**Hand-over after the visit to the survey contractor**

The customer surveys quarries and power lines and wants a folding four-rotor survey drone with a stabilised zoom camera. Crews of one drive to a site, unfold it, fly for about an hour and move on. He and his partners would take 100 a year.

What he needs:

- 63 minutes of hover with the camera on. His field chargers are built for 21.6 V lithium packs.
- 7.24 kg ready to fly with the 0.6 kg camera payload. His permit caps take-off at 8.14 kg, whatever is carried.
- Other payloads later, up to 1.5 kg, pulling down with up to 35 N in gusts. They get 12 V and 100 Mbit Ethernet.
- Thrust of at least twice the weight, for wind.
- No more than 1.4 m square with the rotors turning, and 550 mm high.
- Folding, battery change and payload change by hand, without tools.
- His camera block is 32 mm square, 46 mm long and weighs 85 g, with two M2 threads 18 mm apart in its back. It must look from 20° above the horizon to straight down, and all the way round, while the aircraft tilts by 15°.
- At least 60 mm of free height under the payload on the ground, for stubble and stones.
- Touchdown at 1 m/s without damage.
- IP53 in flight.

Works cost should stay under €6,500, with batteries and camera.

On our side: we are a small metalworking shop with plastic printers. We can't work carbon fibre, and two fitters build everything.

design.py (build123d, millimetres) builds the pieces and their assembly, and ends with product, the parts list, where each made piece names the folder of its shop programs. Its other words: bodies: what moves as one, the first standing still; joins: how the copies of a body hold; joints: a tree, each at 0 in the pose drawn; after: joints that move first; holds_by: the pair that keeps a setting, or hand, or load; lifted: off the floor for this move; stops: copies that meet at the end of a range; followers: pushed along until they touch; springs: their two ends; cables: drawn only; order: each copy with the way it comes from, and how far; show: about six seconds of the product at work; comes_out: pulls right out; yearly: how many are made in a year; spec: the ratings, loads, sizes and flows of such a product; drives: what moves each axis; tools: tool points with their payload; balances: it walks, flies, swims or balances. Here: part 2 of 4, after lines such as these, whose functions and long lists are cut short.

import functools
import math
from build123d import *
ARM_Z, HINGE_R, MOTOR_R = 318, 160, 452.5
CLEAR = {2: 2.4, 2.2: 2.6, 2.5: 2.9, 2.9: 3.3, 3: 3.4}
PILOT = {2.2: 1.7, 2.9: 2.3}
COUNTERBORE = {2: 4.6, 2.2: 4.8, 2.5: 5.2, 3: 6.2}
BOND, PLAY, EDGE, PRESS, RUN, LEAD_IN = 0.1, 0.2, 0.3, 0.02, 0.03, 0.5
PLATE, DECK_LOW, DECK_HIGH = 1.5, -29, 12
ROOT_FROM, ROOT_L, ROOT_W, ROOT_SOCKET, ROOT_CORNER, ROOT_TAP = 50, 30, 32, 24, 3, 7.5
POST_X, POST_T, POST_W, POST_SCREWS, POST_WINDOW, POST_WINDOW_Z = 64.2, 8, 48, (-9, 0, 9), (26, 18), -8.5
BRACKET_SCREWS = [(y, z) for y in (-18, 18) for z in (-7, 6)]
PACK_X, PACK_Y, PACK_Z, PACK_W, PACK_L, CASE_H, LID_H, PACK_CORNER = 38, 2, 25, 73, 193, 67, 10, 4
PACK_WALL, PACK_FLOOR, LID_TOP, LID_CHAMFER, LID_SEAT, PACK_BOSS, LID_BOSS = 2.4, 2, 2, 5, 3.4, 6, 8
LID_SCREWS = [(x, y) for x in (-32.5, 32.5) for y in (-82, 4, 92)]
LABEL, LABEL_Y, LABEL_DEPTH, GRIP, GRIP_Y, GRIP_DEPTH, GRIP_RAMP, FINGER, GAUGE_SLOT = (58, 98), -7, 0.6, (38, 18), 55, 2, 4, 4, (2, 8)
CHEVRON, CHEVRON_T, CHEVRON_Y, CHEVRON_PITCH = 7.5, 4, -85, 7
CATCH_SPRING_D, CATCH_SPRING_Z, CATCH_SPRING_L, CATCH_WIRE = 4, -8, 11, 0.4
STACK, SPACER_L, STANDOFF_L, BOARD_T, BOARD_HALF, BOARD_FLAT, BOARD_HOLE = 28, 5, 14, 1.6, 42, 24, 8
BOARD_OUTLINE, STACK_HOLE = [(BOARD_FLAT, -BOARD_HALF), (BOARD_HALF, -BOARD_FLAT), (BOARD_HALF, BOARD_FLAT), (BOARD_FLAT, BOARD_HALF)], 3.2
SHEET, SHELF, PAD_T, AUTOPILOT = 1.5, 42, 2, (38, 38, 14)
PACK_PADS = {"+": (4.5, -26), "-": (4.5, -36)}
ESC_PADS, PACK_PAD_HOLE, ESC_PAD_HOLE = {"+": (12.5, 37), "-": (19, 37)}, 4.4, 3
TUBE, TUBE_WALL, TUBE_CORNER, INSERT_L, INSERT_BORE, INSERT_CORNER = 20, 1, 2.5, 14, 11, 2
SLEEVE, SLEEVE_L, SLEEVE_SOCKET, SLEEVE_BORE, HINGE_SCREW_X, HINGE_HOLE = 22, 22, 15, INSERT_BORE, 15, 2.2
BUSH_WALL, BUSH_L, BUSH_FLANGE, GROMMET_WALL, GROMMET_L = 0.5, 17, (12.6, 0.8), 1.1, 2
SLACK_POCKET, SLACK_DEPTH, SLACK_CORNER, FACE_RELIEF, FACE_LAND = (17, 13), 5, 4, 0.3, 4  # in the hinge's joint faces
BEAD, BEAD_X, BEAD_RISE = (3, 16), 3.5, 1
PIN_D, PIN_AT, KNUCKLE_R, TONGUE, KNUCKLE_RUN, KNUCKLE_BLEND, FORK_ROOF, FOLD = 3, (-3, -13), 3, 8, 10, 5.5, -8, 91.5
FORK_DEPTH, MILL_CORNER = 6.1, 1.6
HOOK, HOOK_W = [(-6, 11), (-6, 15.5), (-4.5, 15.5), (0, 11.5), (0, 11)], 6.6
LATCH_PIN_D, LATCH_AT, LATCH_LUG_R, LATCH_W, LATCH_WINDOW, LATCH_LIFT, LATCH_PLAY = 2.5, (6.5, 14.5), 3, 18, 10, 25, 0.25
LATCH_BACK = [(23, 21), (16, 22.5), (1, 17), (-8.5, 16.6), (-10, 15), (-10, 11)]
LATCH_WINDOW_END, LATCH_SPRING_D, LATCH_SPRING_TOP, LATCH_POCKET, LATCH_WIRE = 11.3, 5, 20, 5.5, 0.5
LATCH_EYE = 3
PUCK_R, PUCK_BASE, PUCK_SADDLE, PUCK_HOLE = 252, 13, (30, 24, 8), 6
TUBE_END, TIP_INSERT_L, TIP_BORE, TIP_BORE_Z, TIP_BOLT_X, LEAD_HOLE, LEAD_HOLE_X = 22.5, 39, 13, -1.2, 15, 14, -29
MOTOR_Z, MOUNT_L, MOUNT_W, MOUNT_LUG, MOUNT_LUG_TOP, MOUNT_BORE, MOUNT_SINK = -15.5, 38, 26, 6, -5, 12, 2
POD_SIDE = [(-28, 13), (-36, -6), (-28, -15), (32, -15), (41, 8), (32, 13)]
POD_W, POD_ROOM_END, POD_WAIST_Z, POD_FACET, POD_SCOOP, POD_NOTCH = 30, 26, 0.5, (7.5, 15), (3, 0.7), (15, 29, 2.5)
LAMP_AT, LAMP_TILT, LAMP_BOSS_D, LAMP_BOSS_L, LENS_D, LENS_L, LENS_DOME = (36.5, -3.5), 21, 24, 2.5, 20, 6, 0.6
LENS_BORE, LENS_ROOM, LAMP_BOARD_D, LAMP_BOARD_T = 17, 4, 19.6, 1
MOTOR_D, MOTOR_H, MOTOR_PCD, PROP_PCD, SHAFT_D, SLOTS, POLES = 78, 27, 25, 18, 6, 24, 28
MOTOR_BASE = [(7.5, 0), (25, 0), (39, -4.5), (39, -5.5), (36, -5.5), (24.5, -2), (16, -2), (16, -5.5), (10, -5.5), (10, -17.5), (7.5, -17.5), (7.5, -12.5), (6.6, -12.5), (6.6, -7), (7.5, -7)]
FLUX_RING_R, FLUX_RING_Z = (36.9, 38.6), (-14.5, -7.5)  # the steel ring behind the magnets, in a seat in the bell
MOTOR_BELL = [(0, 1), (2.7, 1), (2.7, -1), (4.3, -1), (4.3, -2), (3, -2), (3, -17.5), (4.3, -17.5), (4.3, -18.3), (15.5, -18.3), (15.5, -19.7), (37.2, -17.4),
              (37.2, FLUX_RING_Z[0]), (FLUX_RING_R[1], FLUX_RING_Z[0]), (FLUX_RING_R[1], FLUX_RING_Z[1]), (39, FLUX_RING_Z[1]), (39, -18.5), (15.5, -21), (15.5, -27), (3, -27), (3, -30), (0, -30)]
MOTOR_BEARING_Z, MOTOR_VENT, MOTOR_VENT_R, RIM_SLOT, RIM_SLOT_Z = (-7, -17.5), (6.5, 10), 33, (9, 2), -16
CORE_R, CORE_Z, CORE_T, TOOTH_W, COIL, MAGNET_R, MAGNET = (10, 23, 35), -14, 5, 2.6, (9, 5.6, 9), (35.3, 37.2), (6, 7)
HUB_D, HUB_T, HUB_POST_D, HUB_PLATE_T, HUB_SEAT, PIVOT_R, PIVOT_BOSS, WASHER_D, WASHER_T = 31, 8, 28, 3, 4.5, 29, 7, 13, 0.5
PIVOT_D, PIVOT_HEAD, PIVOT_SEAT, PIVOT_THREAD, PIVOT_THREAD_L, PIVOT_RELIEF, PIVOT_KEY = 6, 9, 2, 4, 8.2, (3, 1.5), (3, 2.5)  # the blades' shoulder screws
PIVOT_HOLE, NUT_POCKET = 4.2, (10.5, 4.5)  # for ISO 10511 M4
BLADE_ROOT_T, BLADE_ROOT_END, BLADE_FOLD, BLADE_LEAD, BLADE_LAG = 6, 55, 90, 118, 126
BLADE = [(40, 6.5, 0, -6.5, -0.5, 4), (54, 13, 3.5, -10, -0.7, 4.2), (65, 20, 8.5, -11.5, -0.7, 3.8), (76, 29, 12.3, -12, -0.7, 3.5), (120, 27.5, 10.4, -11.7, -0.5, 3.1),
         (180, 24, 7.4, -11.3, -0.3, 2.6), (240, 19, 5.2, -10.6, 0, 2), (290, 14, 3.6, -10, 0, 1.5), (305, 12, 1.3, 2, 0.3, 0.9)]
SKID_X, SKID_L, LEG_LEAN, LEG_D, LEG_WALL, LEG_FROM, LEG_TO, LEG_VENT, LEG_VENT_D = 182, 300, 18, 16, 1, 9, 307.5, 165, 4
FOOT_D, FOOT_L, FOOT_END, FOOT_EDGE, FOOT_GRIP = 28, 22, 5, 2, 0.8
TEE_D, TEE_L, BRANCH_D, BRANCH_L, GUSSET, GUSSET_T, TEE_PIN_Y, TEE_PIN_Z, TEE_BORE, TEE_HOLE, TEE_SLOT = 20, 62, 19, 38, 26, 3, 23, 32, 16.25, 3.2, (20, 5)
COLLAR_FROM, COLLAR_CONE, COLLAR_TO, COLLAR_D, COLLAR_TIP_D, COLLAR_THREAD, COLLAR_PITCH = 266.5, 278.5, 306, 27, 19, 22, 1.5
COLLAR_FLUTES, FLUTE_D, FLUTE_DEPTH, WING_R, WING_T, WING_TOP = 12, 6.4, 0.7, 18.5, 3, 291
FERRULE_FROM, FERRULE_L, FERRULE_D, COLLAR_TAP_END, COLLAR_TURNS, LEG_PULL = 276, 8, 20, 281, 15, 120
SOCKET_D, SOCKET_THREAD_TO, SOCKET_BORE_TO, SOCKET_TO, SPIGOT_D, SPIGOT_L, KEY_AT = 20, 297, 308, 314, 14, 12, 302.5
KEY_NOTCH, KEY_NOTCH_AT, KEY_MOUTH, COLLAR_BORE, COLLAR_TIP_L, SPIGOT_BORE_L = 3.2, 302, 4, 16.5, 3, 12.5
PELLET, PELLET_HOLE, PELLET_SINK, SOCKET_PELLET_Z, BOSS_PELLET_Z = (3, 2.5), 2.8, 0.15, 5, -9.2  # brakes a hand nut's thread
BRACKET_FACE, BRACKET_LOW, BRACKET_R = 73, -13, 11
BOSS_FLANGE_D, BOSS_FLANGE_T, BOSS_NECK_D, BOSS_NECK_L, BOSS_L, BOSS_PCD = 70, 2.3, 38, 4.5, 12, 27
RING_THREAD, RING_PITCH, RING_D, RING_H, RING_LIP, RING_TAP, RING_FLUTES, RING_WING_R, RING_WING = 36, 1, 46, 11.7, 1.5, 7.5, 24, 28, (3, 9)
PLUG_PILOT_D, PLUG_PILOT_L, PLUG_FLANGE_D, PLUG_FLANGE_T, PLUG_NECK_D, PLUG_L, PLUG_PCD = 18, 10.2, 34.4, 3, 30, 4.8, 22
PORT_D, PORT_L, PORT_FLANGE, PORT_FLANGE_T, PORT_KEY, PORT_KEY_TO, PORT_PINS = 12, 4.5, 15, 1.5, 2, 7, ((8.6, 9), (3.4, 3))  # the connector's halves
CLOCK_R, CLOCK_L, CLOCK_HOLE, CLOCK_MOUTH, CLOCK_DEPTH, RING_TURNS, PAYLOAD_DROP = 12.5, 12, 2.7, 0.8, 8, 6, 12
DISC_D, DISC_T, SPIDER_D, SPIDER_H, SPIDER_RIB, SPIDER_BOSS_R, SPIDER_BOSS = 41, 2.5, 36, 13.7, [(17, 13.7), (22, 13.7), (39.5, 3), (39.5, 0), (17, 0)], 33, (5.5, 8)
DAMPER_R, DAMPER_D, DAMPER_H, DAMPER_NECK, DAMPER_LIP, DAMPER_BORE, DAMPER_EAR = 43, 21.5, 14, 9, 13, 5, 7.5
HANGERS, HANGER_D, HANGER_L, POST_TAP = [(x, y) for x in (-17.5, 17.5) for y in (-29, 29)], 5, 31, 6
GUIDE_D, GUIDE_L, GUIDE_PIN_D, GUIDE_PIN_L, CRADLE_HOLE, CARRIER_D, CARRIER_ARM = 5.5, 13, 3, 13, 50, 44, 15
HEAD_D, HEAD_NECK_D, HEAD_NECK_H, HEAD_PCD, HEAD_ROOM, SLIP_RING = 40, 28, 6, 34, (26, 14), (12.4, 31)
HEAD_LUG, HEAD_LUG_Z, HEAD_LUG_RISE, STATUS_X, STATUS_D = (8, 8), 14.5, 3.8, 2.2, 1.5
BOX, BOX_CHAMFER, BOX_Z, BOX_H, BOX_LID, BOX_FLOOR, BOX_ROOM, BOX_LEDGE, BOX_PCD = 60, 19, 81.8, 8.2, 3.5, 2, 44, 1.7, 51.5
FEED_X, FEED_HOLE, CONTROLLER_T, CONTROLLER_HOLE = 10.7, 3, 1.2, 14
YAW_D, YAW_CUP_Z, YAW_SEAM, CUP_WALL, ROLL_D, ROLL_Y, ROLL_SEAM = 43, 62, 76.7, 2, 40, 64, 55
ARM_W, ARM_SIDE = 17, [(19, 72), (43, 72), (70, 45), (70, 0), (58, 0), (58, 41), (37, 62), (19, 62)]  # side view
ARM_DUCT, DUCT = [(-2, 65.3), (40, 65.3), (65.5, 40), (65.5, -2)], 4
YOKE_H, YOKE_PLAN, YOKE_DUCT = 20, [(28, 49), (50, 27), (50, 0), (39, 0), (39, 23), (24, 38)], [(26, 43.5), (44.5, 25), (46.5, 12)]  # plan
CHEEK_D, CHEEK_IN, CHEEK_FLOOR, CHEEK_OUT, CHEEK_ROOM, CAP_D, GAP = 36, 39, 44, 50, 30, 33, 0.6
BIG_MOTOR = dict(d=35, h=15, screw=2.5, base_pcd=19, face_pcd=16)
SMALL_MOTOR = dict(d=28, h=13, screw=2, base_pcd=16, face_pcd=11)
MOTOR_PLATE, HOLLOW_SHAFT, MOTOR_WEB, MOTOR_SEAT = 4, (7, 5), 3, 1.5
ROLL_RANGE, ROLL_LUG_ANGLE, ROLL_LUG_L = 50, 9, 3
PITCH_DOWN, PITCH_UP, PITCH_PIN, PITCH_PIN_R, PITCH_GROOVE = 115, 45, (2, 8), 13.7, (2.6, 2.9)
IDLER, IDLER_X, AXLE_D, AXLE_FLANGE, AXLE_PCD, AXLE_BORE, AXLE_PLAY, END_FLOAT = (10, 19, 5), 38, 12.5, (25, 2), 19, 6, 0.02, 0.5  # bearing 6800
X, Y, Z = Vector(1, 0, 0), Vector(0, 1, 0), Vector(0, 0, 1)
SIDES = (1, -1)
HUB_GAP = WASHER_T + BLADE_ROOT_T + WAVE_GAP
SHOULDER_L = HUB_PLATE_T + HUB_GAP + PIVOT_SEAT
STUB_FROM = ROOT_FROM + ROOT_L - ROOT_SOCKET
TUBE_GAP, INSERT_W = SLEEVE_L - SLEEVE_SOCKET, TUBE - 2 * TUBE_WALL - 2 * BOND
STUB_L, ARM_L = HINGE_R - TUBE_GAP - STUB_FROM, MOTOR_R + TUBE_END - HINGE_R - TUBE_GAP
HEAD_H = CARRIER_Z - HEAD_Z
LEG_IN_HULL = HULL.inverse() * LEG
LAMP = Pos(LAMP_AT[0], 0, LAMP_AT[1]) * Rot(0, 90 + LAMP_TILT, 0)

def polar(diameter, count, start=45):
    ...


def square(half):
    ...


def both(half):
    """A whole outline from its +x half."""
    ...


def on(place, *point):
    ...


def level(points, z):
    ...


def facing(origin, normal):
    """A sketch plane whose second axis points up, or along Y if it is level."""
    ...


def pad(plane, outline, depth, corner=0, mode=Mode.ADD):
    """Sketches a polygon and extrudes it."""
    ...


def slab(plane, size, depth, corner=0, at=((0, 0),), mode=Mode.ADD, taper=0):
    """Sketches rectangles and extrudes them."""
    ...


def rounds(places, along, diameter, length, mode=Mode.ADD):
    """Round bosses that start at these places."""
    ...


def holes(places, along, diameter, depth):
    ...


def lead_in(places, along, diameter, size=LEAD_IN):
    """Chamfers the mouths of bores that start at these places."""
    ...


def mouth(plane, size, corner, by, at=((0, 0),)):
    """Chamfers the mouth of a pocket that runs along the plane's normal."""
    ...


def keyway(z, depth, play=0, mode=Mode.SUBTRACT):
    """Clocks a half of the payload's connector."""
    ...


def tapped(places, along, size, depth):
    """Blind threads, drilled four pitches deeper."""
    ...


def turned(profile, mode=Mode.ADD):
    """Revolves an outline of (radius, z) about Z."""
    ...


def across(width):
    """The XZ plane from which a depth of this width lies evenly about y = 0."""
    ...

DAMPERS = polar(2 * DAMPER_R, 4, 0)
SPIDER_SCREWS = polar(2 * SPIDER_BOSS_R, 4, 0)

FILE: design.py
def make_pack_lid():
    top, near, far = Plane.XY.offset(LID_H), GRIP_Y - GRIP[1] / 2, GRIP_Y + GRIP[1] / 2
    inside = (PACK_W - 2 * PACK_WALL, PACK_L - 2 * PACK_WALL)
    with BuildPart() as room:
        slab(Plane.XY, inside, LID_H - LID_CHAMFER, PACK_CORNER)
        slab(Plane.XY.offset(LID_H - LID_CHAMFER), inside, LID_CHAMFER - LID_TOP, PACK_CORNER, taper=40)
        holes(level(LID_SCREWS, 0), Z, LID_BOSS, LID_H)
    with BuildPart() as lid:
        slab(Plane.XY, (PACK_W, PACK_L), LID_H - LID_CHAMFER, PACK_CORNER)
        with BuildSketch(Plane.XY.offset(LID_H - LID_CHAMFER)):
            RectangleRounded(PACK_W, PACK_L, PACK_CORNER)
        with BuildSketch(top):
            RectangleRounded(PACK_W - 2 * LID_CHAMFER + 2, PACK_L - 2 * LID_CHAMFER + 2, 1.5)
        loft(ruled=True)
        add(room.part, mode=Mode.SUBTRACT)
        slab(top, LABEL, -LABEL_DEPTH, 3, [(0, LABEL_Y)], Mode.SUBTRACT)
        for k in range(3):
            tip = CHEVRON_Y + k * CHEVRON_PITCH
            pad(top, [(0, tip), (CHEVRON, tip + CHEVRON), (CHEVRON, tip + CHEVRON + CHEVRON_T), (0, tip + CHEVRON_T), (-CHEVRON, tip + CHEVRON + CHEVRON_T), (-CHEVRON, tip + CHEVRON)], -LABEL_DEPTH, mode=Mode.SUBTRACT)
        # The grip: a ramp at its front, a hollow for each of two fingers at its rear, and six grooves behind it
        slab(top.offset(-LID_TOP), (GRIP[0] + 2 * LID_TOP, GRIP[1] + 2 * (FINGER + LID_TOP)), LABEL_DEPTH - GRIP_DEPTH, 2, [(0, GRIP_Y)])
        pad(Plane.YZ.offset(-GRIP[0] / 2), [(near, LID_H), (near + GRIP_RAMP, LID_H - GRIP_DEPTH), (far, LID_H - GRIP_DEPTH), (far, LID_H)], GRIP[0], mode=Mode.SUBTRACT)
        with BuildSketch(top):
            with Locations(*((s * GRIP[0] / 4, far) for s in SIDES)):
                Ellipse(GRIP[0] / 4 - EDGE, FINGER)
        extrude(amount=-GRIP_DEPTH, mode=Mode.SUBTRACT)
        slab(top, GAUGE_SLOT, -LABEL_DEPTH, at=[((GRIP[0] - GAUGE_SLOT[0]) * (k / 5 - 0.5), far + GAUGE_SLOT[1] / 2) for k in range(6)], mode=Mode.SUBTRACT)
        holes(level(LID_SCREWS, 0), Z, CLEAR[2.2], LID_H)
        holes(level(LID_SCREWS, LID_SEAT), Z, COUNTERBORE[2.2], LID_H)
    return lid.part


def make_distribution_board():
    """Joins the packs, feeds the four motor controllers and makes the 12 V and 5 V rails"""
    with BuildPart() as board:
        pad(Plane.XY, both(BOARD_OUTLINE), BOARD_T)
        holes(level(square(STACK), 0), Z, STACK_HOLE, BOARD_T)
        holes([(0, 0, 0)], Z, BOARD_HOLE, BOARD_T)
        holes([(s * x, y, 0) for x, y in PACK_PADS.values() for s in SIDES], Z, PACK_PAD_HOLE, BOARD_T)
        holes([(sx * x, sy * y, 0) for x, y in ESC_PADS.values() for sx in SIDES for sy in SIDES], Z, ESC_PAD_HOLE, BOARD_T)
    return board.part


def make_autopilot_shelf():
    with BuildPart() as shelf:
        with BuildSketch() as outline:
            RectangleRounded(SHELF, SHELF, 2)
            for angle in (45, -45):
                SlotCenterToCenter(2 * STACK * math.sqrt(2), 9, rotation=angle)
            fillet([v for v in outline.vertices() if max(abs(v.X), abs(v.Y)) < SHELF / 2 + 0.1], 3)
        extrude(amount=SHEET)
        holes(level(square(STACK), 0), Z, CLEAR[3], SHEET)
    return shelf.part


def make_autopilot_pad():
    """Damping foam"""
    with BuildPart() as foam:
        slab(Plane.XY, (AUTOPILOT[0] - 4, AUTOPILOT[1] - 4), PAD_T, 3)
    return foam.part


# Arms

def square_tube(length):
    with BuildSketch(Plane.YZ) as section:
        RectangleRounded(TUBE, TUBE, TUBE_CORNER)
        RectangleRounded(TUBE - 2 * TUBE_WALL, TUBE - 2 * TUBE_WALL, TUBE_CORNER - TUBE_WALL, mode=Mode.SUBTRACT)
    extrude(section.sketch, amount=length)


def hinge_screw_holes(x, diameter):
    """Through both flanks and the top."""
    holes([(x, -SLEEVE / 2, 0)], Y, diameter, SLEEVE)
    holes([(x, 0, SLEEVE / 2)], -Z, diameter, SLEEVE / 2)


def make_arm_stub():
    with BuildPart() as stub:
        square_tube(STUB_L)
        hinge_screw_holes(HINGE_R - HINGE_SCREW_X - STUB_FROM, HINGE_HOLE)
    return stub.part


def make_arm_tube(puck=False):
    start = HINGE_R + TUBE_GAP
    with BuildPart() as arm:
        square_tube(ARM_L)
        hinge_screw_holes(HINGE_SCREW_X - TUBE_GAP, HINGE_HOLE)
        holes([(MOTOR_R - start + s * TIP_BOLT_X, 0, TUBE / 2) for s in SIDES], -Z, CLEAR[3], TUBE)
        holes([(MOTOR_R - start, 0, TUBE / 2)], -Z, CLEAR[3], TUBE / 2)
        holes([(MOTOR_R - start + LEAD_HOLE_X, 0, -TUBE / 2)], Z, LEAD_HOLE, TUBE / 2)
        if puck:
            holes([(PUCK_R - start, 0, TUBE / 2)], -Z, PUCK_HOLE, TUBE / 2)
    return arm.part


def make_puck_arm_tube():
    return make_arm_tube(puck=True)


def insert_bar(length, bore, z=0):
    slab(Plane.YZ.offset(-length / 2), (INSERT_W, INSERT_W), length, INSERT_CORNER)
    holes([(-length / 2, 0, z)], X, bore, length)
    for s in SIDES:
        lead_in([(s * length / 2, 0, z)], -s * X, bore)


def make_hinge_insert():
    """Keeps the tube from crushing and takes the hinge's screws"""
    with BuildPart() as insert:
        insert_bar(INSERT_L, INSERT_BORE)
        hinge_screw_holes(0, 2)
    return insert.part


def make_tip_insert():
    """Keeps the tube from crushing under the motor's bolts"""
    with BuildPart() as insert:
        insert_bar(TIP_INSERT_L, TIP_BORE, TIP_BORE_Z)
        holes([(s * TIP_BOLT_X, 0, TUBE / 2) for s in SIDES], -Z, CLEAR[3], TUBE)
        holes([(0, 0, TUBE / 2)], -Z, 3, TUBE / 2)
    return insert.part


def hinge_sleeve(way):
    """The body that both halves share; way is -1 for the inner half."""
    slab(Plane.YZ, (SLEEVE, SLEEVE), way * SLEEVE_L)
    slab(across(SLEEVE + 2 * BEAD_RISE), BEAD, SLEEVE + 2 * BEAD_RISE, BEAD[0] / 2 - BOND, [(way * BEAD_X, 0)])
    slab(Plane.YZ.offset(way * TUBE_GAP), (TUBE + 2 * BOND,) * 2, way * SLEEVE_SOCKET, TUBE_CORNER + BOND, mode=Mode.SUBTRACT)
    mouth(facing((way * SLEEVE_L, 0, 0), -way * X), (TUBE + 2 * BOND,) * 2, TUBE_CORNER + BOND, EDGE)
    holes([(0, 0, 0)], way * X, SLEEVE_BORE, SLEEVE_L)
    slab(Plane.YZ, SLACK_POCKET, way * SLACK_DEPTH, SLACK_CORNER, mode=Mode.SUBTRACT)
    mouth(facing((0, 0, 0), way * X), SLACK_POCKET, SLACK_CORNER, LEAD_IN)
    hinge_screw_holes(way * HINGE_SCREW_X, HINGE_HOLE)


def knuckle_web(outline, width):
    """Runs from the sleeve's underside to the pin's eye; its last corner is blended."""
    with BuildSketch(across(width)) as web:
        Polygon(*outline, align=None)
        fillet(web.vertices().sort_by_distance((*outline[-1], 0))[0], KNUCKLE_BLEND)
    extrude(web.sketch, amount=width, dir=-Y)


def make_inner_hinge():
    (x, z), low = PIN_AT, -SLEEVE / 2
    with BuildPart() as hinge:
        hinge_sleeve(-1)
        rounds([(x, -SLEEVE / 2, z)], Y, 2 * KNUCKLE_R, SLEEVE)
        knuckle_web([(-SLEEVE_L, low), (-SLEEVE_L, low + 0.5), (0, low + 0.5), (0, z), (x, z), (x, z - KNUCKLE_R), (x - KNUCKLE_R - 2, z - KNUCKLE_R), (x - KNUCKLE_RUN, low)], SLEEVE)
        slab(Plane.YZ, (TONGUE + 2 * BOND, 2 * KNUCKLE_RUN), -FORK_DEPTH, MILL_CORNER, [(0, FORK_ROOF - KNUCKLE_RUN)], Mode.SUBTRACT)
        mouth(facing((0, 0, 0), -X), (TONGUE + 2 * BOND, 2 * KNUCKLE_RUN), MILL_CORNER, EDGE, [(0, FORK_ROOF - KNUCKLE_RUN)])
        holes([(x, -SLEEVE / 2, z)], Y, PIN_D, SLEEVE)
        lead_in([(x, SLEEVE / 2, z)], -Y, PIN_D, EDGE)
        pad(across(HOOK_W), HOOK, HOOK_W)
    return hinge.part


def make_outer_hinge():
    """Its joint face is relieved, so that only a land at the top bears, 22 mm above the pin."""
    (x, z), (lug_x, lug_z), low, lug_w = PIN_AT, LATCH_AT, -SLEEVE / 2, LATCH_WINDOW - 2 * PLAY
    with BuildPart() as hinge:
        hinge_sleeve(1)
        slab(Plane.YZ, (SLEEVE, SLEEVE), FACE_RELIEF, at=[(0, -FACE_LAND)], mode=Mode.SUBTRACT)
        rounds([(x, -TONGUE / 2, z)], Y, 2 * KNUCKLE_R, TONGUE)
        knuckle_web([(SLEEVE_L, low), (SLEEVE_L, low + 0.5), (FACE_RELIEF, low + 0.5), (FACE_RELIEF, z + KNUCKLE_R), (x, z + KNUCKLE_R), (x, z - KNUCKLE_R), (KNUCKLE_R, z - KNUCKLE_R), (KNUCKLE_RUN, low)], TONGUE)
        holes([(x, -TONGUE / 2, z)], Y, PIN_D, TONGUE)
        lead_in([(x, TONGUE / 2, z)], -Y, PIN_D, EDGE)
        rounds([(lug_x, -lug_w / 2, lug_z)], Y, 2 * LATCH_LUG_R, lug_w)
        slab(across(lug_w), (2 * LATCH_LUG_R, lug_z + low), lug_w, at=[(lug_x, (lug_z - low) / 2)])
        holes([(lug_x, -lug_w / 2, lug_z)], Y, LATCH_PIN_D, lug_w)
        lead_in([(lug_x, lug_w / 2, lug_z)], -Y, LATCH_PIN_D, EDGE)
    return hinge.part


def make_latch_lever():
    """Its bar drops behind the inner hinge's hook; its heel lands on the outer hinge at full lift."""
    (x, z), top, lift = LATCH_AT, SLEEVE / 2, math.radians(LATCH_LIFT)
    heel, tail = x + (z - top) * math.tan(lift / 2), LATCH_BACK[0][0]
    front = HOOK[0][0] - LATCH_PLAY
    with BuildPart() as lever:
        with BuildSketch(across(LATCH_W)) as side:
            Polygon(*LATCH_BACK, (heel, top), (tail, top + (tail - heel) * math.tan(lift)), align=None)
            fillet(side.vertices().sort_by_distance((heel, top, 0))[0], z - top)
            fillet(side.vertices().sort_by_distance((*LATCH_BACK[2], 0))[0], LATCH_W)
        extrude(amount=LATCH_W, dir=-Y)
        slab(Plane.XY, (LATCH_WINDOW_END - front, LATCH_WINDOW), 2 * SLEEVE, MILL_CORNER, [((LATCH_WINDOW_END + front) / 2, 0)], Mode.SUBTRACT)
        holes([(HINGE_SCREW_X, 0, LATCH_SPRING_TOP)], -Z, LATCH_POCKET, top)
        holes([(HINGE_SCREW_X, 0, LATCH_SPRING_TOP)], Z, LATCH_EYE, top)
        holes([(x, -LATCH_W / 2, z)], Y, LATCH_PIN_D, LATCH_W)
        lead_in([(x, LATCH_W / 2, z)], -Y, LATCH_PIN_D, EDGE)
    return lever.part


def ring(diameter, wall, length):
    with BuildPart() as tube:
        rounds([(0, 0, 0)], Z, diameter, length)
        holes([(0, 0, 0)], Z, diameter - 2 * wall, length)
    return tube.part


def make_bush(hole, wall, length):
    """Lines a hole that cables pass"""
    return ring(hole - BOND, wall, length)


def make_hinge_bush():
    """Its flange lies on z = 0, with a flared mouth for the loom that slides through it"""
    outer, (flange, thickness) = (SLEEVE_BORE - BOND) / 2, BUSH_FLANGE
    with BuildPart() as bush:
        turned([(outer - BUSH_WALL, 0), (outer - BUSH_WALL, -BUSH_L), (outer, -BUSH_L), (outer, 0), (flange / 2, 0), (flange / 2, thickness), (outer - BUSH_WALL + thickness, thickness)])
    return bush.part


def make_latch_spring():
    return ring(LATCH_SPRING_D, LATCH_WIRE, LATCH_SPRING_TOP - SLEEVE / 2)


def make_catch_spring():
    return ring(CATCH_SPRING_D, CATCH_WIRE, CATCH_SPRING_L)


def make_motor_mount():
    """A saddle under the tube's end"""
    with BuildPart() as mount:
        slab(Plane.XY.offset(MOTOR_Z), (MOUNT_L, MOUNT_W), MOUNT_LUG_TOP - MOTOR_Z, 1)
        slab(Plane.XY.offset(-TUBE / 2), (MOUNT_L, TUBE + 2 * BOND), TUBE, mode=Mode.SUBTRACT)
        slab(Plane.XY.offset(-TUBE / 2), (MOUNT_L - 2 * MOUNT_LUG, MOUNT_W), TUBE, mode=Mode.SUBTRACT)
        holes([(0, 0, MOTOR_Z)], Z, MOUNT_BORE, TUBE)
        holes(level(polar(MOTOR_PCD, 4), MOTOR_Z), Z, CLEAR[3], TUBE)
        holes(level(polar(MOTOR_PCD, 4), -TUBE / 2), -Z, COUNTERBORE[3], MOUNT_SINK)
        holes([(s * TIP_BOLT_X, 0, MOTOR_Z) for s in SIDES], Z, 3, TUBE)
    return mount.part


def make_pod_cover():
    top, bottom, half = POD_SIDE[0][1], POD_SIDE[2][1], POD_W / 2
    lamp, (near, far, notch) = Plane(LAMP), POD_NOTCH
    with BuildPart() as pod:
        pad(across(POD_W), POD_SIDE, POD_W)
        chamfer([e for e in pod.edges() if abs(e.center().Y) > half - 0.1 and e.center().X > far and e.center().Z > 0], 1.5)
        for s in SIDES:
            for edge, scoop in zip((top, bottom), POD_SCOOP):
                with BuildSketch(Plane.XY.offset(POD_WAIST_Z)):
                    Polygon((-POD_FACET[0], s * half), (-POD_FACET[0], s * (half + 1)), (POD_FACET[0], s * (half + 1)), (POD_FACET[0], s * half), align=None)
                with BuildSketch(Plane.XY.offset(edge)):
                    Polygon((-POD_FACET[1], s * (half - scoop)), (-POD_FACET[1], s * (half + 1)), (POD_FACET[1], s * (half + 1)), (POD_FACET[1], s * (half - scoop)), align=None)
                loft(ruled=True, mode=Mode.SUBTRACT)
            for start in (near + 2, -far):
                pad(Plane.YZ.offset(start), [(s * half, top - notch), (s * half, top), (s * (half - notch), top)], far - near - 2, mode=Mode.SUBTRACT)
        with BuildSketch(lamp.offset(-1)):
            Circle(LAMP_BOSS_D / 2)
        extrude(amount=LAMP_BOSS_L + 1, taper=8)
        # The room for tube and mount is open below and toward the hull
        end = Plane.YZ.offset(POD_ROOM_END)
        pad(end, both([(MOUNT_W / 2 + PLAY, bottom), (MOUNT_W / 2 + PLAY, MOUNT_LUG_TOP + 1), (TUBE / 2 + PLAY, MOUNT_LUG_TOP + 4), (TUBE / 2 + PLAY, TUBE / 2)]), -MOTOR_D, mode=Mode.SUBTRACT)
        holes([(s * TIP_BOLT_X, 0, TUBE / 2) for s in SIDES], Z, 6.4, 1.9)
        holes([(0, 0, top)], -Z, CLEAR[3], top)
        holes([(0, 0, top)], -Z, COUNTERBORE[3], 1.5)
        holes([lamp.offset(LAMP_BOSS_L).origin], -lamp.z_dir, LENS_D + 2 * BOND, LENS_L + LAMP_BOARD_T)
        holes([lamp.origin], -lamp.z_dir, LENS_D - 6, POD_W / 2)
    return pod.part


LENS_OUTSIDE = [(LENS_D / 2 - 1, LENS_L + LENS_DOME), (LENS_D / 2, LENS_L), (LENS_D / 2, 0)]


def make_lamp_lens():
    """A cup whose rim holds the lamp board on its ledge."""
    with BuildPart() as lens:
        turned([(0, LENS_L + LENS_DOME), *LENS_OUTSIDE, (0, 0)])
        holes([(0, 0, 0)], Z, LENS_BORE, LENS_ROOM)
    return lens.part


def make_lamp_board():
    """Three LEDs and their resistor on 12 V"""
    with BuildPart() as board:
        rounds([(0, 0, 0)], Z, LAMP_BOARD_D, LAMP_BOARD_T)
    return board.part


def make_puck_saddle():
    length, width, height = PUCK_SADDLE
    with BuildPart() as saddle:
        slab(Plane.XY.offset(PUCK_BASE), (length, width), -height + 3, 3)
        slab(Plane.XY.offset(TUBE / 2), (length, TUBE + 2 * BOND), -height, mode=Mode.SUBTRACT)
        holes([(0, 0, PUCK_BASE)], -Z, PUCK_HOLE, height)
    return saddle.part


# Motors and propellers

def make_motor_base():
    with BuildPart() as base:
        turned(MOTOR_BASE)
        with BuildSketch():
            with PolarLocations(MOTOR_VENT_R, 10):
                RectangleRounded(*MOTOR_VENT, 1.5)
        extrude(amount=-MOTOR_H, mode=Mode.SUBTRACT)
        holes(level(polar(MOTOR_PCD, 4), 0), -Z, 3, 5.5)
    return base.part


def make_motor_core():
    hub, root, tip = CORE_R
    with BuildPart() as core:
        with BuildSketch(Plane.XY.offset(CORE_Z)):
            Circle(tip)
            Circle(tip - 1, mode=Mode.SUBTRACT)
            with PolarLocations(tip, SLOTS, 180 / SLOTS):
                Rectangle(4, 2, mode=Mode.SUBTRACT)
            Circle(root)
            with PolarLocations((root + tip - 0.5) / 2 - 0.25, SLOTS):
                Rectangle(tip - root, TOOTH_W)
            with PolarLocations((hub + root) / 2, 6):
                Circle(4, mode=Mode.SUBTRACT)
            Circle(hub, mode=Mode.SUBTRACT)
        extrude(amount=CORE_T)
    return core.part


def make_motor_winding():
    root, middle = CORE_R[1], CORE_Z + CORE_T / 2
    with BuildPart() as winding:
        with Locations((0, 0, middle)):
            with PolarLocations(root + 1 + COIL[0] / 2, SLOTS):
                Box(*COIL)
                Box(COIL[0], TOOTH_W, CORE_T, mode=Mode.SUBTRACT)
        turned([(root - 1, middle + 3), (root + 2, middle + 3), (root + 2, middle + 4.2), (root - 1, middle + 4.2)])
    return winding.part


def make_motor_bearing():
    """Shielded, 6 x 15 x 5."""
    with BuildPart() as bearing:
        turned([(3.02, 0), (4.4, 0), (4.4, 0.4), (6.5, 0.4), (6.5, 0), (7.5, 0), (7.5, 5), (6.5, 5), (6.5, 4.6), (4.4, 4.6), (4.4, 5), (3.02, 5)])
    return bearing.part


def make_motor_bell():
    with BuildPart() as bell:
        turned(MOTOR_BELL)
        for angle in (60 * k + s * 8.5 for k in range(6) for s in SIDES):
            slab(facing(on(Rot(0, 0, angle), MOTOR_D / 2, 0, RIM_SLOT_Z), on(Rot(0, 0, angle), 1, 0, 0)), RIM_SLOT, -3, 0.9, mode=Mode.SUBTRACT)
        with BuildSketch(Plane.XY.offset(RIM_SLOT_Z)):
            with PolarLocations(26, 6):
                RectangleRounded(14, 16, 4)
        extrude(amount=-MOTOR_H, mode=Mode.SUBTRACT)
        holes(level(polar(PROP_PCD, 4), -MOTOR_H), Z, 3, 7)
    return bell.part


def make_motor_magnets():
    inner, outer = MAGNET_R
    with BuildPart() as magnets:
        with BuildSketch(Plane.XY.offset(FLUX_RING_Z[0])):
            Circle(FLUX_RING_R[1])
            Circle(FLUX_RING_R[0], mode=Mode.SUBTRACT)
        extrude(amount=FLUX_RING_Z[1] - FLUX_RING_Z[0])
        with BuildSketch(Plane.XY.offset(CORE_Z - 1)):
            with PolarLocations((inner + outer - PLAY) / 2, POLES):
                Rectangle(outer - inner - PLAY, MAGNET[0])
        extrude(amount=MAGNET[1])
    return magnets.part


def hub_outline():
    """A lozenge: tangents from the round middle to the two pivots."""
    turn = math.acos((HUB_D / 2 - PIVOT_BOSS) / PIVOT_R)
    middle, end = (HUB_D / 2 * math.cos(turn), HUB_D / 2 * math.sin(turn)), (PIVOT_R + PIVOT_BOSS * math.cos(turn), PIVOT_BOSS * math.sin(turn))
    with BuildSketch() as outline:
        Polygon(*both([(middle[0], -middle[1]), (end[0], -end[1]), end, middle]), align=None)
        Circle(HUB_D / 2)
        with Locations((PIVOT_R, 0), (-PIVOT_R, 0)):
            Circle(PIVOT_BOSS)
    return outline.sketch

def make_prop_hub():
    """The plate seats on its post and the blades' screws on their shoulders, so that the nuts go tight and the blades stay free."""
    pivots = [(s * PIVOT_R, 0) for s in SIDES]
    with BuildPart() as hub:
        extrude(hub_outline(), amount=-HUB_T)
        rounds([(0, 0, -HUB_T)], -Z, HUB_POST_D, HUB_GAP)
        holes([(0, 0, 0)], -Z, SHAFT_D + RUN, HUB_T + HUB_GAP)
        lead_in([(0, 0, 0)], -Z, SHAFT_D + RUN)
        holes(level(polar(PROP_PCD, 4), 0), -Z, CLEAR[3], HUB_SEAT)
        holes(level(polar(PROP_PCD, 4), -HUB_SEAT), -Z, COUNTERBORE[3], HUB_T + HUB_GAP)
        holes(level(pivots, 0), -Z, PIVOT_HOLE, HUB_T)
        holes(level(pivots, 0), -Z, *NUT_POCKET)
        holes(level(pivots, -HUB_T), Z, PIVOT_D, PIVOT_SEAT)
        lead_in(level(pivots, -HUB_T), Z, PIVOT_D, EDGE)
    return hub.part


def make_prop_plate():
    """The hub's screws pass through it, so that a propeller comes off whole."""
    with BuildPart() as plate:
        extrude(hub_outline(), amount=HUB_PLATE_T)
        holes(level(polar(PROP_PCD, 4), 0), Z, COUNTERBORE[3], HUB_PLATE_T)
        with Locations(*(facing((s * PIVOT_R, 0, 0), -Z).location for s in SIDES)):
            CounterSinkHole(PIVOT_D / 2, PIVOT_HEAD / 2, HUB_PLATE_T, 90)
    return plate.part


PIVOT_SHANK, PIVOT_TIP = (PIVOT_D - RUN) / 2, -SHOULDER_L - PIVOT_THREAD_L
PIVOT_OUTSIDE = [(PIVOT_THREAD / 2 - LEAD_IN, PIVOT_TIP), (PIVOT_THREAD / 2, PIVOT_TIP + LEAD_IN), (PIVOT_THREAD / 2, -SHOULDER_L), (PIVOT_SHANK - PLAY, -SHOULDER_L), (PIVOT_SHANK, PLAY - SHOULDER_L),
                 (PIVOT_SHANK, PIVOT_SHANK - PIVOT_HEAD / 2), (PIVOT_HEAD / 2 - PLAY, -PLAY), (PIVOT_HEAD / 2 - PLAY, 0)]


def make_blade_screw():
    """A countersunk shoulder screw, head on z = 0. Its plain shank bears in plate, blade and hub, and takes a blade's 600 N in double shear"""
    (neck, relief), (key, key_depth) = PIVOT_RELIEF, PIVOT_KEY
    with BuildPart() as screw:
        turned([(0, PIVOT_TIP), *PIVOT_OUTSIDE, (0, 0)])
        turned([(neck / 2, -SHOULDER_L), (neck / 2, -SHOULDER_L - relief), (PIVOT_D / 2, -SHOULDER_L - relief), (PIVOT_D / 2, -SHOULDER_L)], Mode.SUBTRACT)
        holes([(0, 0, 0)], -Z, key - BOND, key_depth + 1)
        with BuildSketch() as socket:
            RegularPolygon(key / 2, 6, major_radius=False)
        extrude(socket.sketch, amount=-key_depth, mode=Mode.SUBTRACT)
    return screw.part


def make_blade(hand):
    """Round its pivot, whose bore is that of its steel bush; hand is 1 for a rotor that turns anticlockwise seen from above."""
    with BuildPart() as blade:
        for radius, lead, lead_z, trail, trail_z, thick in BLADE:
            nose, tail = Vector(hand * lead, lead_z), Vector(hand * trail, trail_z)
            foil = lambda share, rise: nose + (tail - nose) * share + Vector(0, rise * thick)
            with BuildSketch(Plane.YZ.offset(radius - PIVOT_R)):
                with BuildLine():
                    Spline(foil(1, 0.1), foil(0.65, 0.48), foil(0.3, 0.66), foil(0.08, 0.45), foil(0, 0.1))
                    Line(foil(0, 0.1), foil(0, -0.1))
                    Spline(foil(0, -0.1), foil(0.1, -0.3), foil(0.35, -0.3), foil(0.7, -0.18), foil(1, -0.1))
                    Line(foil(1, -0.1), foil(1, 0.1))
                make_face()
        loft(ruled=True)
        root = Plane.XY.offset(-BLADE_ROOT_T / 2)
        rounds([root.origin], Z, 2 * PIVOT_BOSS, BLADE_ROOT_T)
        pad(root, [(0, -PIVOT_BOSS), (BLADE_ROOT_END - PIVOT_R, 2 - PIVOT_BOSS), (BLADE_ROOT_END - PIVOT_R, PIVOT_BOSS - 2), (0, PIVOT_BOSS)], BLADE_ROOT_T)
        holes([root.origin], Z, PIVOT_D, BLADE_ROOT_T)
    return blade.part


# Landing gear

def make_leg_bracket():
    leg = Plane(LEG_IN_HULL).offset(SOCKET_TO)
    inner, top = POST_X + POST_T / 2, DECK_HIGH - PLAY
    with BuildPart() as bracket:
        with BuildSketch(leg):
            Circle(BRACKET_R)
            Rectangle(SOCKET_D, 2 * BRACKET_R, align=(Align.MAX, Align.CENTER))
        extrude(amount=2 * SPIGOT_L)
        split(bisect_by=Plane.XY.offset(top), keep=Keep.BOTTOM)
        split(bisect_by=Plane.YZ.offset(inner))
        slab(Plane.YZ.offset(inner), (POST_W, top - BRACKET_LOW), BRACKET_FACE - inner, 2, [(0, (top + BRACKET_LOW) / 2)])
        holes([leg.origin], leg.z_dir, SPIGOT_D, SPIGOT_BORE_L)
        lead_in([leg.origin], leg.z_dir, SPIGOT_D)
        holes([leg.offset(SPIGOT_L / 2).origin - Y * BRACKET_R], Y, PIN_D - PRESS, 2 * BRACKET_R)
        holes([(inner, y, z) for y, z in BRACKET_SCREWS], X, CLEAR[3], BRACKET_FACE - inner)
    return bracket.part


SOCKET_FROM = FERRULE_FROM + FERRULE_L
SOCKET_OUTSIDE = [(COLLAR_THREAD / 2 - 1, 0), (COLLAR_THREAD / 2, 1), (COLLAR_THREAD / 2, SOCKET_THREAD_TO - SOCKET_FROM - 1), (SOCKET_D / 2, SOCKET_THREAD_TO - SOCKET_FROM),
                  (SOCKET_D / 2, SOCKET_TO - SOCKET_FROM), (SPIGOT_D / 2 - 0.03, SOCKET_TO - SOCKET_FROM), (SPIGOT_D / 2 - 0.03, SOCKET_TO + SPIGOT_L - SOCKET_FROM - 0.5), (SPIGOT_D / 2 - 0.53, SOCKET_TO + SPIGOT_L - SOCKET_FROM)]
SOCKET_INSIDE = [(LEG_D / 2 + BOND + LEAD_IN, 0), (LEG_D / 2 + BOND, LEAD_IN), (LEG_D / 2 + BOND, SOCKET_BORE_TO - SOCKET_FROM)]


def make_leg_socket():
    """M22 x 1.5 for the collar; a cross pin in its bore keys the leg."""
    with BuildPart() as socket:
        turned([*SOCKET_OUTSIDE, (0, SOCKET_OUTSIDE[-1][1]), (0, SOCKET_INSIDE[-1][1]), *reversed(SOCKET_INSIDE)])
        holes([(0, -SOCKET_D, KEY_AT - SOCKET_FROM)], Y, PIN_D - PRESS, 2 * SOCKET_D)
        holes([(0, -SOCKET_D, SOCKET_TO + SPIGOT_L / 2 - SOCKET_FROM)], Y, PIN_D, 2 * SOCKET_D)
        holes([(0, 0, SOCKET_PELLET_Z)], X, PELLET_HOLE, SOCKET_D)
    return socket.part


def fluted(diameter, count, skip):
    """A round grip with flutes all round, but for those beside the Y or X axis."""
    with BuildSketch() as grip:
        Circle(diameter / 2)
        with Locations(*(p for p in polar(diameter + FLUTE_D - 2 * FLUTE_DEPTH, count, 0) if abs(p[skip]) > 1)):
            Circle(FLUTE_D / 2, mode=Mode.SUBTRACT)
    return grip.sketch


def winged(grip, diameter, wings, root):
    """The grip with two rounded wings, blended at their roots."""
    with BuildSketch() as section:
        add(grip)
        RectangleRounded(*wings, 1)
        fillet([v for v in section.vertices() if min(abs(v.X), abs(v.Y)) < min(wings) / 2 + BOND and math.hypot(v.X, v.Y) < diameter / 2 + BOND], root)
    return section.sketch


COLLAR_NOSE = [(COLLAR_TIP_D / 2, 0), (COLLAR_TIP_D / 2, COLLAR_TIP_L), (COLLAR_D / 2 - 1, COLLAR_CONE - COLLAR_FROM)]


def make_leg_collar():
    """A union nut, M22 x 1.5, that draws the leg's ferrule against the socket."""
    cone, length, grip = COLLAR_CONE - COLLAR_FROM, COLLAR_TO - COLLAR_FROM, fluted(COLLAR_D, COLLAR_FLUTES, 0)
    with BuildPart() as collar:
        turned([(0, 0), *COLLAR_NOSE, (0, cone)])
        extrude(Plane.XY.offset(cone) * grip, amount=length - cone)
        extrude(Plane.XY.offset(cone) * winged(grip, COLLAR_D, (WING_T, 2 * WING_R), FLUTE_D / 2), amount=WING_TOP - COLLAR_CONE)
        holes([(0, 0, 0)], Z, COLLAR_BORE, length)
        holes([(0, 0, length)], -Z, COLLAR_THREAD - COLLAR_PITCH, COLLAR_TO - FERRULE_FROM)
        holes([(0, 0, length)], -Z, COLLAR_THREAD, COLLAR_TO - COLLAR_TAP_END)
    return collar.part


def make_leg_ferrule():
    """Bonded on the leg"""
    return ring(FERRULE_D, (FERRULE_D - LEG_D) / 2 - BOND, FERRULE_L)


def make_leg_tube():
    """The notch's V mouth turns it onto the key pin from 45 degrees either way."""
    length = LEG_TO - LEG_FROM
    with BuildPart() as leg:
        add(ring(LEG_D, LEG_WALL, length))
        with BuildSketch(across(2 * LEG_D)):
            SlotCenterPoint((0, length), (0, KEY_NOTCH_AT - LEG_FROM), KEY_NOTCH)
        extrude(amount=2 * LEG_D, mode=Mode.SUBTRACT)
        pad(across(2 * LEG_D), both([(KEY_NOTCH / 2, length - KEY_MOUTH), (KEY_NOTCH / 2 + KEY_MOUTH, length)]), 2 * LEG_D, mode=Mode.SUBTRACT)
        holes([(0, -LEG_D, TEE_PIN_Z - LEG_FROM)], Y, TEE_HOLE, 2 * LEG_D)
        holes([(0, 0, LEG_VENT - LEG_FROM)], X, LEG_VENT_D, LEG_D)
    return leg.part


def make_skid_tube():
    with BuildPart() as skid:
        rounds([(0, -SKID_L / 2, 0)], Y, LEG_D, SKID_L)
        holes([(0, -SKID_L / 2, 0)], Y, LEG_D - 2 * LEG_WALL, SKID_L)
        holes([(-LEG_D, s * TEE_PIN_Y, 0) for s in SIDES], X, TEE_HOLE, 2 * LEG_D)
    return skid.part


TEE_MOUTHS = [Y * TEE_L / 2, -Y * TEE_L / 2, Z * BRANCH_L]
TEE_PINS = [*(((TEE_D / 2, s * TEE_PIN_Y, 0), -X) for s in SIDES), ((0, -TEE_D / 2, TEE_PIN_Z), Y)]


def make_skid_tee():
    with BuildPart() as tee:
        rounds([(0, -TEE_L / 2, 0)], Y, TEE_D, TEE_L)
        rounds([(0, 0, 0)], Z, BRANCH_D, BRANCH_L)
        pad(Plane.YZ.offset(-GUSSET_T / 2), both([(GUSSET, 0), (GUSSET, TEE_D / 2 + 0.5), (BRANCH_D / 2 + 0.5, GUSSET)]), GUSSET_T)
        holes([(0, -TEE_L / 2, 0)], Y, TEE_BORE, TEE_L)
        holes([(0, 0, LEG_FROM)], Z, TEE_BORE, BRANCH_L)
        for mouth in TEE_MOUTHS:
            lead_in([mouth], -mouth.normalized(), TEE_BORE)
        with BuildSketch(Plane.YZ):
            SlotOverall(*TEE_SLOT)
        extrude(amount=TEE_D, both=True, mode=Mode.SUBTRACT)
        for mouth, along in TEE_PINS:
            holes([mouth], along, PIN_D, TEE_D)
    return tee.part


def make_foot():
    with BuildPart() as foot:
        rounds([(0, 0, 0)], Z, FOOT_D, FOOT_L)
        fillet(foot.edges().filter_by(GeomType.CIRCLE), FOOT_EDGE)
        holes([(0, 0, 0)], Z, LEG_D - FOOT_GRIP, FOOT_L - FOOT_END)
    return foot.part


# Payload coupling and damped mount

BOSS_OUTSIDE = [(RING_THREAD / 2 - 0.7, -BOSS_L), (RING_THREAD / 2, 0.7 - BOSS_L), (RING_THREAD / 2, -BOSS_NECK_L - 2), (RING_THREAD / 2 - 0.8, -BOSS_NECK_L - 2), (RING_THREAD / 2 - 0.8, -BOSS_NECK_L),
                (BOSS_NECK_D / 2, -BOSS_NECK_L), (BOSS_NECK_D / 2, -BOSS_FLANGE_T), (BOSS_FLANGE_D / 2 - 1.5, -BOSS_FLANGE_T), (BOSS_FLANGE_D / 2, -0.8), (BOSS_FLANGE_D / 2, 0)]
BOSS_INSIDE = [(PLUG_PILOT_D / 2 + 1, -BOSS_L), (PLUG_PILOT_D / 2, 1 - BOSS_L), (PLUG_PILOT_D / 2, 0)]
PLUG_OUTSIDE = [(PLUG_PILOT_D / 2 - 0.53, PLUG_PILOT_L), (PLUG_PILOT_D / 2 - 0.03, PLUG_PILOT_L - 0.5), (PLUG_PILOT_D / 2 - 0.03, 0), (PLUG_FLANGE_D / 2, 0), (PLUG_FLANGE_D / 2, -PLUG_FLANGE_T),
                (PLUG_NECK_D / 2, -PLUG_FLANGE_T), (PLUG_NECK_D / 2, -PLUG_L)]


def make_coupling_boss():
    """Under the belly, M36 x 1 for the ring."""
    with BuildPart() as boss:
        turned([*BOSS_OUTSIDE, *reversed(BOSS_INSIDE)])
        tapped(level(polar(BOSS_PCD, 4), 0), -Z, 3, ROOT_TAP)
        holes([(CLOCK_R, 0, -BOSS_L)], Z, CLOCK_HOLE, CLOCK_DEPTH)
        lead_in([(CLOCK_R, 0, -BOSS_L)], Z, CLOCK_HOLE, CLOCK_MOUTH)
        holes([(0, RING_THREAD / 2, BOSS_PELLET_Z)], -Y, PELLET_HOLE, PELLET[1] + PELLET_SINK)
    return boss.part


def make_coupling_ring():
    """A union nut, M36 x 1, that draws the plug up into the boss."""
    grip = fluted(RING_D, RING_FLUTES, 1)
    with BuildPart() as nut:
        extrude(grip, amount=RING_H)
        extrude(Plane.XY.offset(RING_WING[0]) * winged(grip, RING_D, (2 * RING_WING_R, WING_T + 1), MILL_CORNER), amount=RING_WING[1] - RING_WING[0])
        holes([(0, 0, 0)], Z, PLUG_NECK_D + 2 * PLAY, RING_H)
        holes([(0, 0, RING_LIP)], Z, RING_THREAD - RING_PITCH, RING_H)
        holes([(0, 0, RING_H)], -Z, RING_THREAD, RING_TAP)
    return nut.part


def make_coupling_plug():
    """Its pilot centres the payload 3 mm before its dowel clocks it, and that before the ring's thread bites"""
    with BuildPart() as plug:
        turned([*PLUG_OUTSIDE, (PORT_D / 2, -PLUG_L), (PORT_D / 2, PLUG_PILOT_L)])
        holes([(0, 0, PLUG_PILOT_L)], -Z, PORT_FLANGE + BOND, PORT_FLANGE_T)
        keyway(-PLUG_L, PLUG_L + PLUG_PILOT_L)
        holes(level(polar(PLUG_PCD, 4), -PLUG_L), Z, 3, PLUG_L)
        holes([(CLOCK_R, 0, -PLUG_L)], Z, LATCH_PIN_D - PRESS, PLUG_L)
    return plug.part


def make_coupling_disc():
    with BuildPart() as disc:
        rounds([(0, 0, 0)], Z, DISC_D, DISC_T)
        holes([(0, 0, 0)], Z, PORT_D, DISC_T)
        holes(level(polar(PLUG_PCD, 4), 0), Z, CLEAR[3], DISC_T)
    return disc.part


def make_spider():
    """Spreads the coupling's load over the crown plate."""
    with BuildPart() as spider:
        rounds([(0, 0, 0)], Z, SPIDER_D, SPIDER_H)
        for angle in range(0, 360, 90):
            pad(Plane(Rot(0, 0, angle) * across(GUSSET_T).location), SPIDER_RIB, GUSSET_T)
        rounds(level(SPIDER_SCREWS, 0), Z, *SPIDER_BOSS)
        holes(level(SPIDER_SCREWS, 0), Z, PILOT[2.2], SPIDER_BOSS[1] - 2)
        holes([(0, 0, 0)], Z, PORT_D, SPIDER_H)
        holes(level(polar(PLUG_PCD, 4), 0), Z, CLEAR[3], SPIDER_H)
    return spider.part


def lozenge_plate(ear):
    """A square plate with a rounded corner at each damper."""
    side = DAMPER_R * math.sqrt(2) + 2 * ear
    with BuildSketch() as outline:
        RectangleRounded(side, side, ear, rotation=45)
    extrude(outline.sketch, amount=SHEET)


def make_crown_plate():
    with BuildPart() as plate:
        lozenge_plate(DAMPER_EAR - 1)
        holes([(0, 0, 0)], Z, PORT_D, SHEET)
        holes(level(polar(PLUG_PCD, 4), 0), Z, CLEAR[3], SHEET)
        holes(level(HANGERS + DAMPERS + SPIDER_SCREWS, 0), Z, CLEAR[2.5], SHEET)
    return plate.part


def make_cradle_plate():
    """Hangs on the four posts and carries the dampers."""
    with BuildPart() as plate:
        lozenge_plate(DAMPER_EAR)
        holes([(0, 0, 0)], Z, CRADLE_HOLE, SHEET)
        holes(level(DAMPERS, 0), Z, DAMPER_NECK, SHEET)
        holes(level(HANGERS, 0), Z, CLEAR[2.5], SHEET)
    return plate.part


def make_carrier_plate():
    """Rests on the dampers and carries the gimbal."""
    with BuildPart() as plate:
        with BuildSketch() as outline:
            Circle(CARRIER_D / 2)
            for angle in (0, 90):
                SlotCenterToCenter(2 * DAMPER_R, CARRIER_ARM, rotation=angle)
            fillet([v for v in outline.vertices() if math.hypot(v.X, v.Y) < CARRIER_D / 2 + 0.1], 4)
        extrude(amount=SHEET)
        holes([(0, 0, 0)], Z, HEAD_NECK_D + 2 * PLAY, SHEET)
        holes(level(DAMPERS, 0), Z, DAMPER_NECK, SHEET)
        holes(level(polar(HEAD_PCD, 4), 0), Z, CLEAR[2.5], SHEET)
    return plate.part


def make_hanger_post():
    with BuildPart() as post:
        rounds([(0, 0, 0)], Z, HANGER_D, HANGER_L)
        tapped([(0, 0, 0)], Z, 2.5, POST_TAP)
        tapped([(0, 0, HANGER_L)], -Z, 2.5, POST_TAP)
    return post.part


GUIDE_OUTSIDE = [(GUIDE_PIN_D / 2 - 0.5, -GUIDE_L - GUIDE_PIN_L), (GUIDE_PIN_D / 2, 0.5 - GUIDE_L - GUIDE_PIN_L), (GUIDE_PIN_D / 2, -GUIDE_L), (GUIDE_D / 2, -GUIDE_L), (GUIDE_D / 2, 0)]


def make_guide_post():
    """Reaches into a damper, so that the gimbal can't leave it."""
    with BuildPart() as post:
        turned([(0, GUIDE_OUTSIDE[0][1]), *GUIDE_OUTSIDE, (0, 0)])
        tapped([(0, 0, 0)], -Z, 2.5, POST_TAP)
    return post.part


def make_damper():
    neck, lip, bore, half = DAMPER_NECK / 2, DAMPER_LIP / 2, DAMPER_BORE / 2, DAMPER_H / 2
    with BuildPart() as damper:
        with BuildSketch(Plane.XZ):
            with BuildLine():
                for s in SIDES:
                    Polyline((lip - 1, s * half), (neck, s * half), (neck, s * (half + SHEET)), (lip, s * (half + SHEET)), (lip - 0.5, s * (half + 2 * SHEET)), (bore, s * (half + 2 * SHEET)), (bore, s * (half - 2)))
                ThreePointArc((lip - 1, half), (DAMPER_D / 2, 0), (lip - 1, -half))
                ThreePointArc((bore, half - 2), (DAMPER_D / 2 - 2.5, 0), (bore, 2 - half))
            make_face()
        revolve(axis=Axis.Z)
    return damper.part


# Gimbal

def octagon():
    half, flat = BOX / 2, BOX / 2 - BOX_CHAMFER
    return both([(flat, -half), (half, -flat), (half, flat), (flat, half)])


def make_gimbal_head():
    """Lid of the controller's box, and the column that holds the slip ring."""
    with BuildPart() as head:
        pad(Plane.XY, octagon(), BOX_LID, 2)
        rounds([(0, 0, 0)], Z, HEAD_D, HEAD_H)
        rounds([(0, 0, HEAD_H)], Z, HEAD_NECK_D, HEAD_NECK_H)
        slab(facing((-HEAD_D / 2 - HEAD_LUG_RISE, 0, HEAD_LUG_Z), X), HEAD_LUG, HEAD_LUG_RISE + 1, 1)
        holes([(0, 0, 0)], Z, *HEAD_ROOM)
        holes([(0, 0, 0)], Z, SLIP_RING[0] + 2 * BOND, HEAD_H + HEAD_NECK_H)
        lead_in([(0, 0, HEAD_H + HEAD_NECK_H)], -Z, SLIP_RING[0] + 2 * BOND)
        holes([(-FEED_X, 0, 0), (0, FEED_X, 0)], Z, FEED_HOLE, HEAD_H + HEAD_NECK_H)
        holes(level(polar(HEAD_PCD, 4), HEAD_H), -Z, PILOT[2.2], 7)
        holes(level(polar(BOX_PCD, 4), 0), Z, CLEAR[2.2], BOX_LID)
        holes(level(polar(BOX_PCD, 4), BOX_LID - 2), Z, COUNTERBORE[2.2], 2)
    return head.part


def cup(floor, out, diameter, motor):
    """The room for a motor, with a seat at its floor that centres it."""
    rim = Vector(floor) + out * MOTOR_SEAT
    holes([floor], out, motor["d"] + PLAY, MOTOR_SEAT)
    lead_in([rim], -out, motor["d"] + PLAY, EDGE)
    holes([rim], out, diameter, motor["h"])


def make_gimbal_box():
    """Holds the gimbal's controller, and the yaw motor under its floor."""
    skirt = BOX_Z - YAW_SEAM - GAP
    with BuildPart() as box:
        pad(Plane.XY, octagon(), BOX_H, 2)
        rounds([(0, 0, 0)], -Z, YAW_D, skirt)
        cup((0, 0, 0), -Z, YAW_D - 2 * CUP_WALL, BIG_MOTOR)
        holes([(s * STATUS_X, -BOX / 2, BOX_H - 2) for s in SIDES], Y, STATUS_D, 1)
        holes([(0, 0, BOX_FLOOR)], Z, BOX_ROOM - 6, BOX_H)
        holes([(0, 0, BOX_FLOOR + BOX_LEDGE)], Z, BOX_ROOM, BOX_H)
        holes([(0, 0, 0)], Z, PORT_D - 2, BOX_FLOOR)
        holes([(BIG_MOTOR["d"] / 2 - 4, 0, 0)], Z, DUCT, BOX_FLOOR)
        holes(level(polar(BIG_MOTOR["base_pcd"], 4), 0), Z, CLEAR[2.5], BOX_FLOOR)
        holes(level(polar(BOX_PCD, 4), BOX_H), -Z, PILOT[2.2], 6.5)
    return box.part


def duct(plane, path):
    """A square wire way along a path in this plane."""
    with BuildSketch(plane) as way:
        with BuildLine():
            FilletPolyline(*path, radius=8)
        trace(line_width=DUCT)
    extrude(way.sketch, amount=DUCT / 2, both=True, mode=Mode.SUBTRACT)


def sector(axis, towards, outline, start, end, mode=Mode.ADD):
    """Revolves an outline of (along, radius) about an axis, between two angles from a direction."""
    radial = towards.rotate(axis, start)
    with BuildSketch(Plane((0, 0, 0), x_dir=axis.direction, z_dir=axis.direction.cross(radial))) as section:
        Polygon(*outline, align=None)
    revolve(section.sketch, axis, end - start, mode=mode)


def cup_wall(y, length, grow):
    """The section of the roll cups' wall from this y rearward."""
    inner, outer = ROLL_D / 2 - CUP_WALL - grow, ROLL_D / 2 + grow
    return [(y, inner), (y + length, inner), (y + length, outer), (y, outer)]


def round_y(pcd, y):
    return [(x, y, z) for x, z in polar(pcd, 4)]


def round_x(pcd, x):
    return [(x, y, z) for y, z in polar(pcd, 4)]


def make_yaw_arm():
    """From the cup on the yaw motor down to the cup of the roll motor, whose notch stops the yoke's lug."""
    seat, back = BOX_Z - BIG_MOTOR["h"], ARM_SIDE[2][0]
    with BuildPart() as arm:
        pad(Plane.YZ.offset(-ARM_W / 2), ARM_SIDE, ARM_W)
        fillet([e for e in arm.edges().filter_by(Axis.X) if e.center().Y > YAW_D / 2 and e.center().Z > 0], 6)
        rounds([(0, 0, YAW_CUP_Z)], Z, YAW_D, YAW_SEAM - YAW_CUP_Z)
        rounds([(0, ROLL_SEAM, 0)], Y, ROLL_D, back - ROLL_SEAM)
        cup((0, 0, seat), Z, YAW_D - 2 * CUP_WALL, BIG_MOTOR)
        cup((0, ROLL_Y, 0), -Y, ROLL_D - 2 * CUP_WALL, BIG_MOTOR)
        sector(Axis.Y, -Z, cup_wall(ROLL_SEAM, ROLL_LUG_L, BOND), -ROLL_RANGE - ROLL_LUG_ANGLE, ROLL_RANGE + ROLL_LUG_ANGLE, Mode.SUBTRACT)
        lead_in([(0, 0, YAW_SEAM)], -Z, YAW_D - 2 * CUP_WALL)
        lead_in([(0, ROLL_SEAM, 0)], Y, ROLL_D - 2 * CUP_WALL)
        duct(Plane.YZ, ARM_DUCT)
        holes(level(polar(BIG_MOTOR["face_pcd"], 4), seat), -Z, CLEAR[2.5], seat - YAW_CUP_Z)
        holes(level(polar(BIG_MOTOR["face_pcd"], 4), seat - MOTOR_WEB), -Z, COUNTERBORE[2.5], seat - YAW_CUP_Z)
        holes(round_y(BIG_MOTOR["base_pcd"], ROLL_Y), Y, CLEAR[2.5], back - ROLL_Y)
        holes(round_y(BIG_MOTOR["base_pcd"], ROLL_Y + MOTOR_WEB), Y, COUNTERBORE[2.5], back - ROLL_Y)
    return arm.part


def make_roll_yoke():
    """Reaches round the ball from the roll motor to the two cheeks."""
    seat = ROLL_Y - BIG_MOTOR["h"]
    with BuildPart() as yoke:
        pad(Plane.XY.offset(-YOKE_H / 2), both(YOKE_PLAN), YOKE_H)
        fillet([e for e in yoke.edges().filter_by(Axis.Z) if e.center().Y > 1], 8)
        rounds([(0, seat - 5, 0)], Y, ROLL_D, ROLL_SEAM - GAP - seat + 5)
        cup((0, seat, 0), Y, ROLL_D - 2 * CUP_WALL, BIG_MOTOR)
        lead_in([(0, ROLL_SEAM - GAP, 0)], -Y, ROLL_D - 2 * CUP_WALL)
        sector(Axis.Y, -Z, cup_wall(ROLL_SEAM - GAP - 1, ROLL_LUG_L + 1, -BOND), -ROLL_LUG_ANGLE, ROLL_LUG_ANGLE)
        for s in SIDES:
            rounds([(s * CHEEK_IN, 0, 0)], s * X, CHEEK_D, CHEEK_OUT - CHEEK_IN)
            holes([(s * CHEEK_FLOOR, 0, 0)], s * X, CHEEK_ROOM, CHEEK_D)
            holes([(s * (CHEEK_OUT - SHEET), 0, 0)], s * X, CAP_D + 2 * BOND, SHEET)
        duct(Plane.XY, both(YOKE_DUCT[::-1]))
        holes([(0, seat, 0)], -Y, AXLE_BORE, seat - YOKE_DUCT[0][1])
        holes(round_y(BIG_MOTOR["face_pcd"], seat), -Y, CLEAR[2.5], MOTOR_WEB)
        holes(round_y(BIG_MOTOR["face_pcd"], seat - MOTOR_WEB), -Y, COUNTERBORE[2.5], YOKE_H / 2)
        holes(round_x(SMALL_MOTOR["base_pcd"], CHEEK_IN), X, CLEAR[2], CHEEK_FLOOR - CHEEK_IN)
        holes([(CHEEK_IN, 0, 0)], X, AXLE_BORE + 4, CHEEK_FLOOR - CHEEK_IN)
        holes(round_x(AXLE_PCD, -CHEEK_IN), -X, PILOT[2.2], CHEEK_FLOOR - CHEEK_IN)
        holes([(-CHEEK_IN, 0, 0)], -X, AXLE_D + PLAY, CHEEK_FLOOR - CHEEK_IN)
        holes([(-CHEEK_IN, 0, -PITCH_PIN_R)], -X, PITCH_PIN[0] + BOND, CHEEK_FLOOR - CHEEK_IN)
    return yoke.part


def make_cheek_cap():
    with BuildPart() as cap:
        rounds([(0, 0, 0)], Z, CAP_D, SHEET)
    return cap.part


AXLE_SEAT, AXLE_TIP, AXLE_SHOULDER = (IDLER[0] - AXLE_PLAY) / 2, IDLER_X - CHEEK_FLOOR - IDLER[2], IDLER_X - CHEEK_FLOOR + END_FLOAT
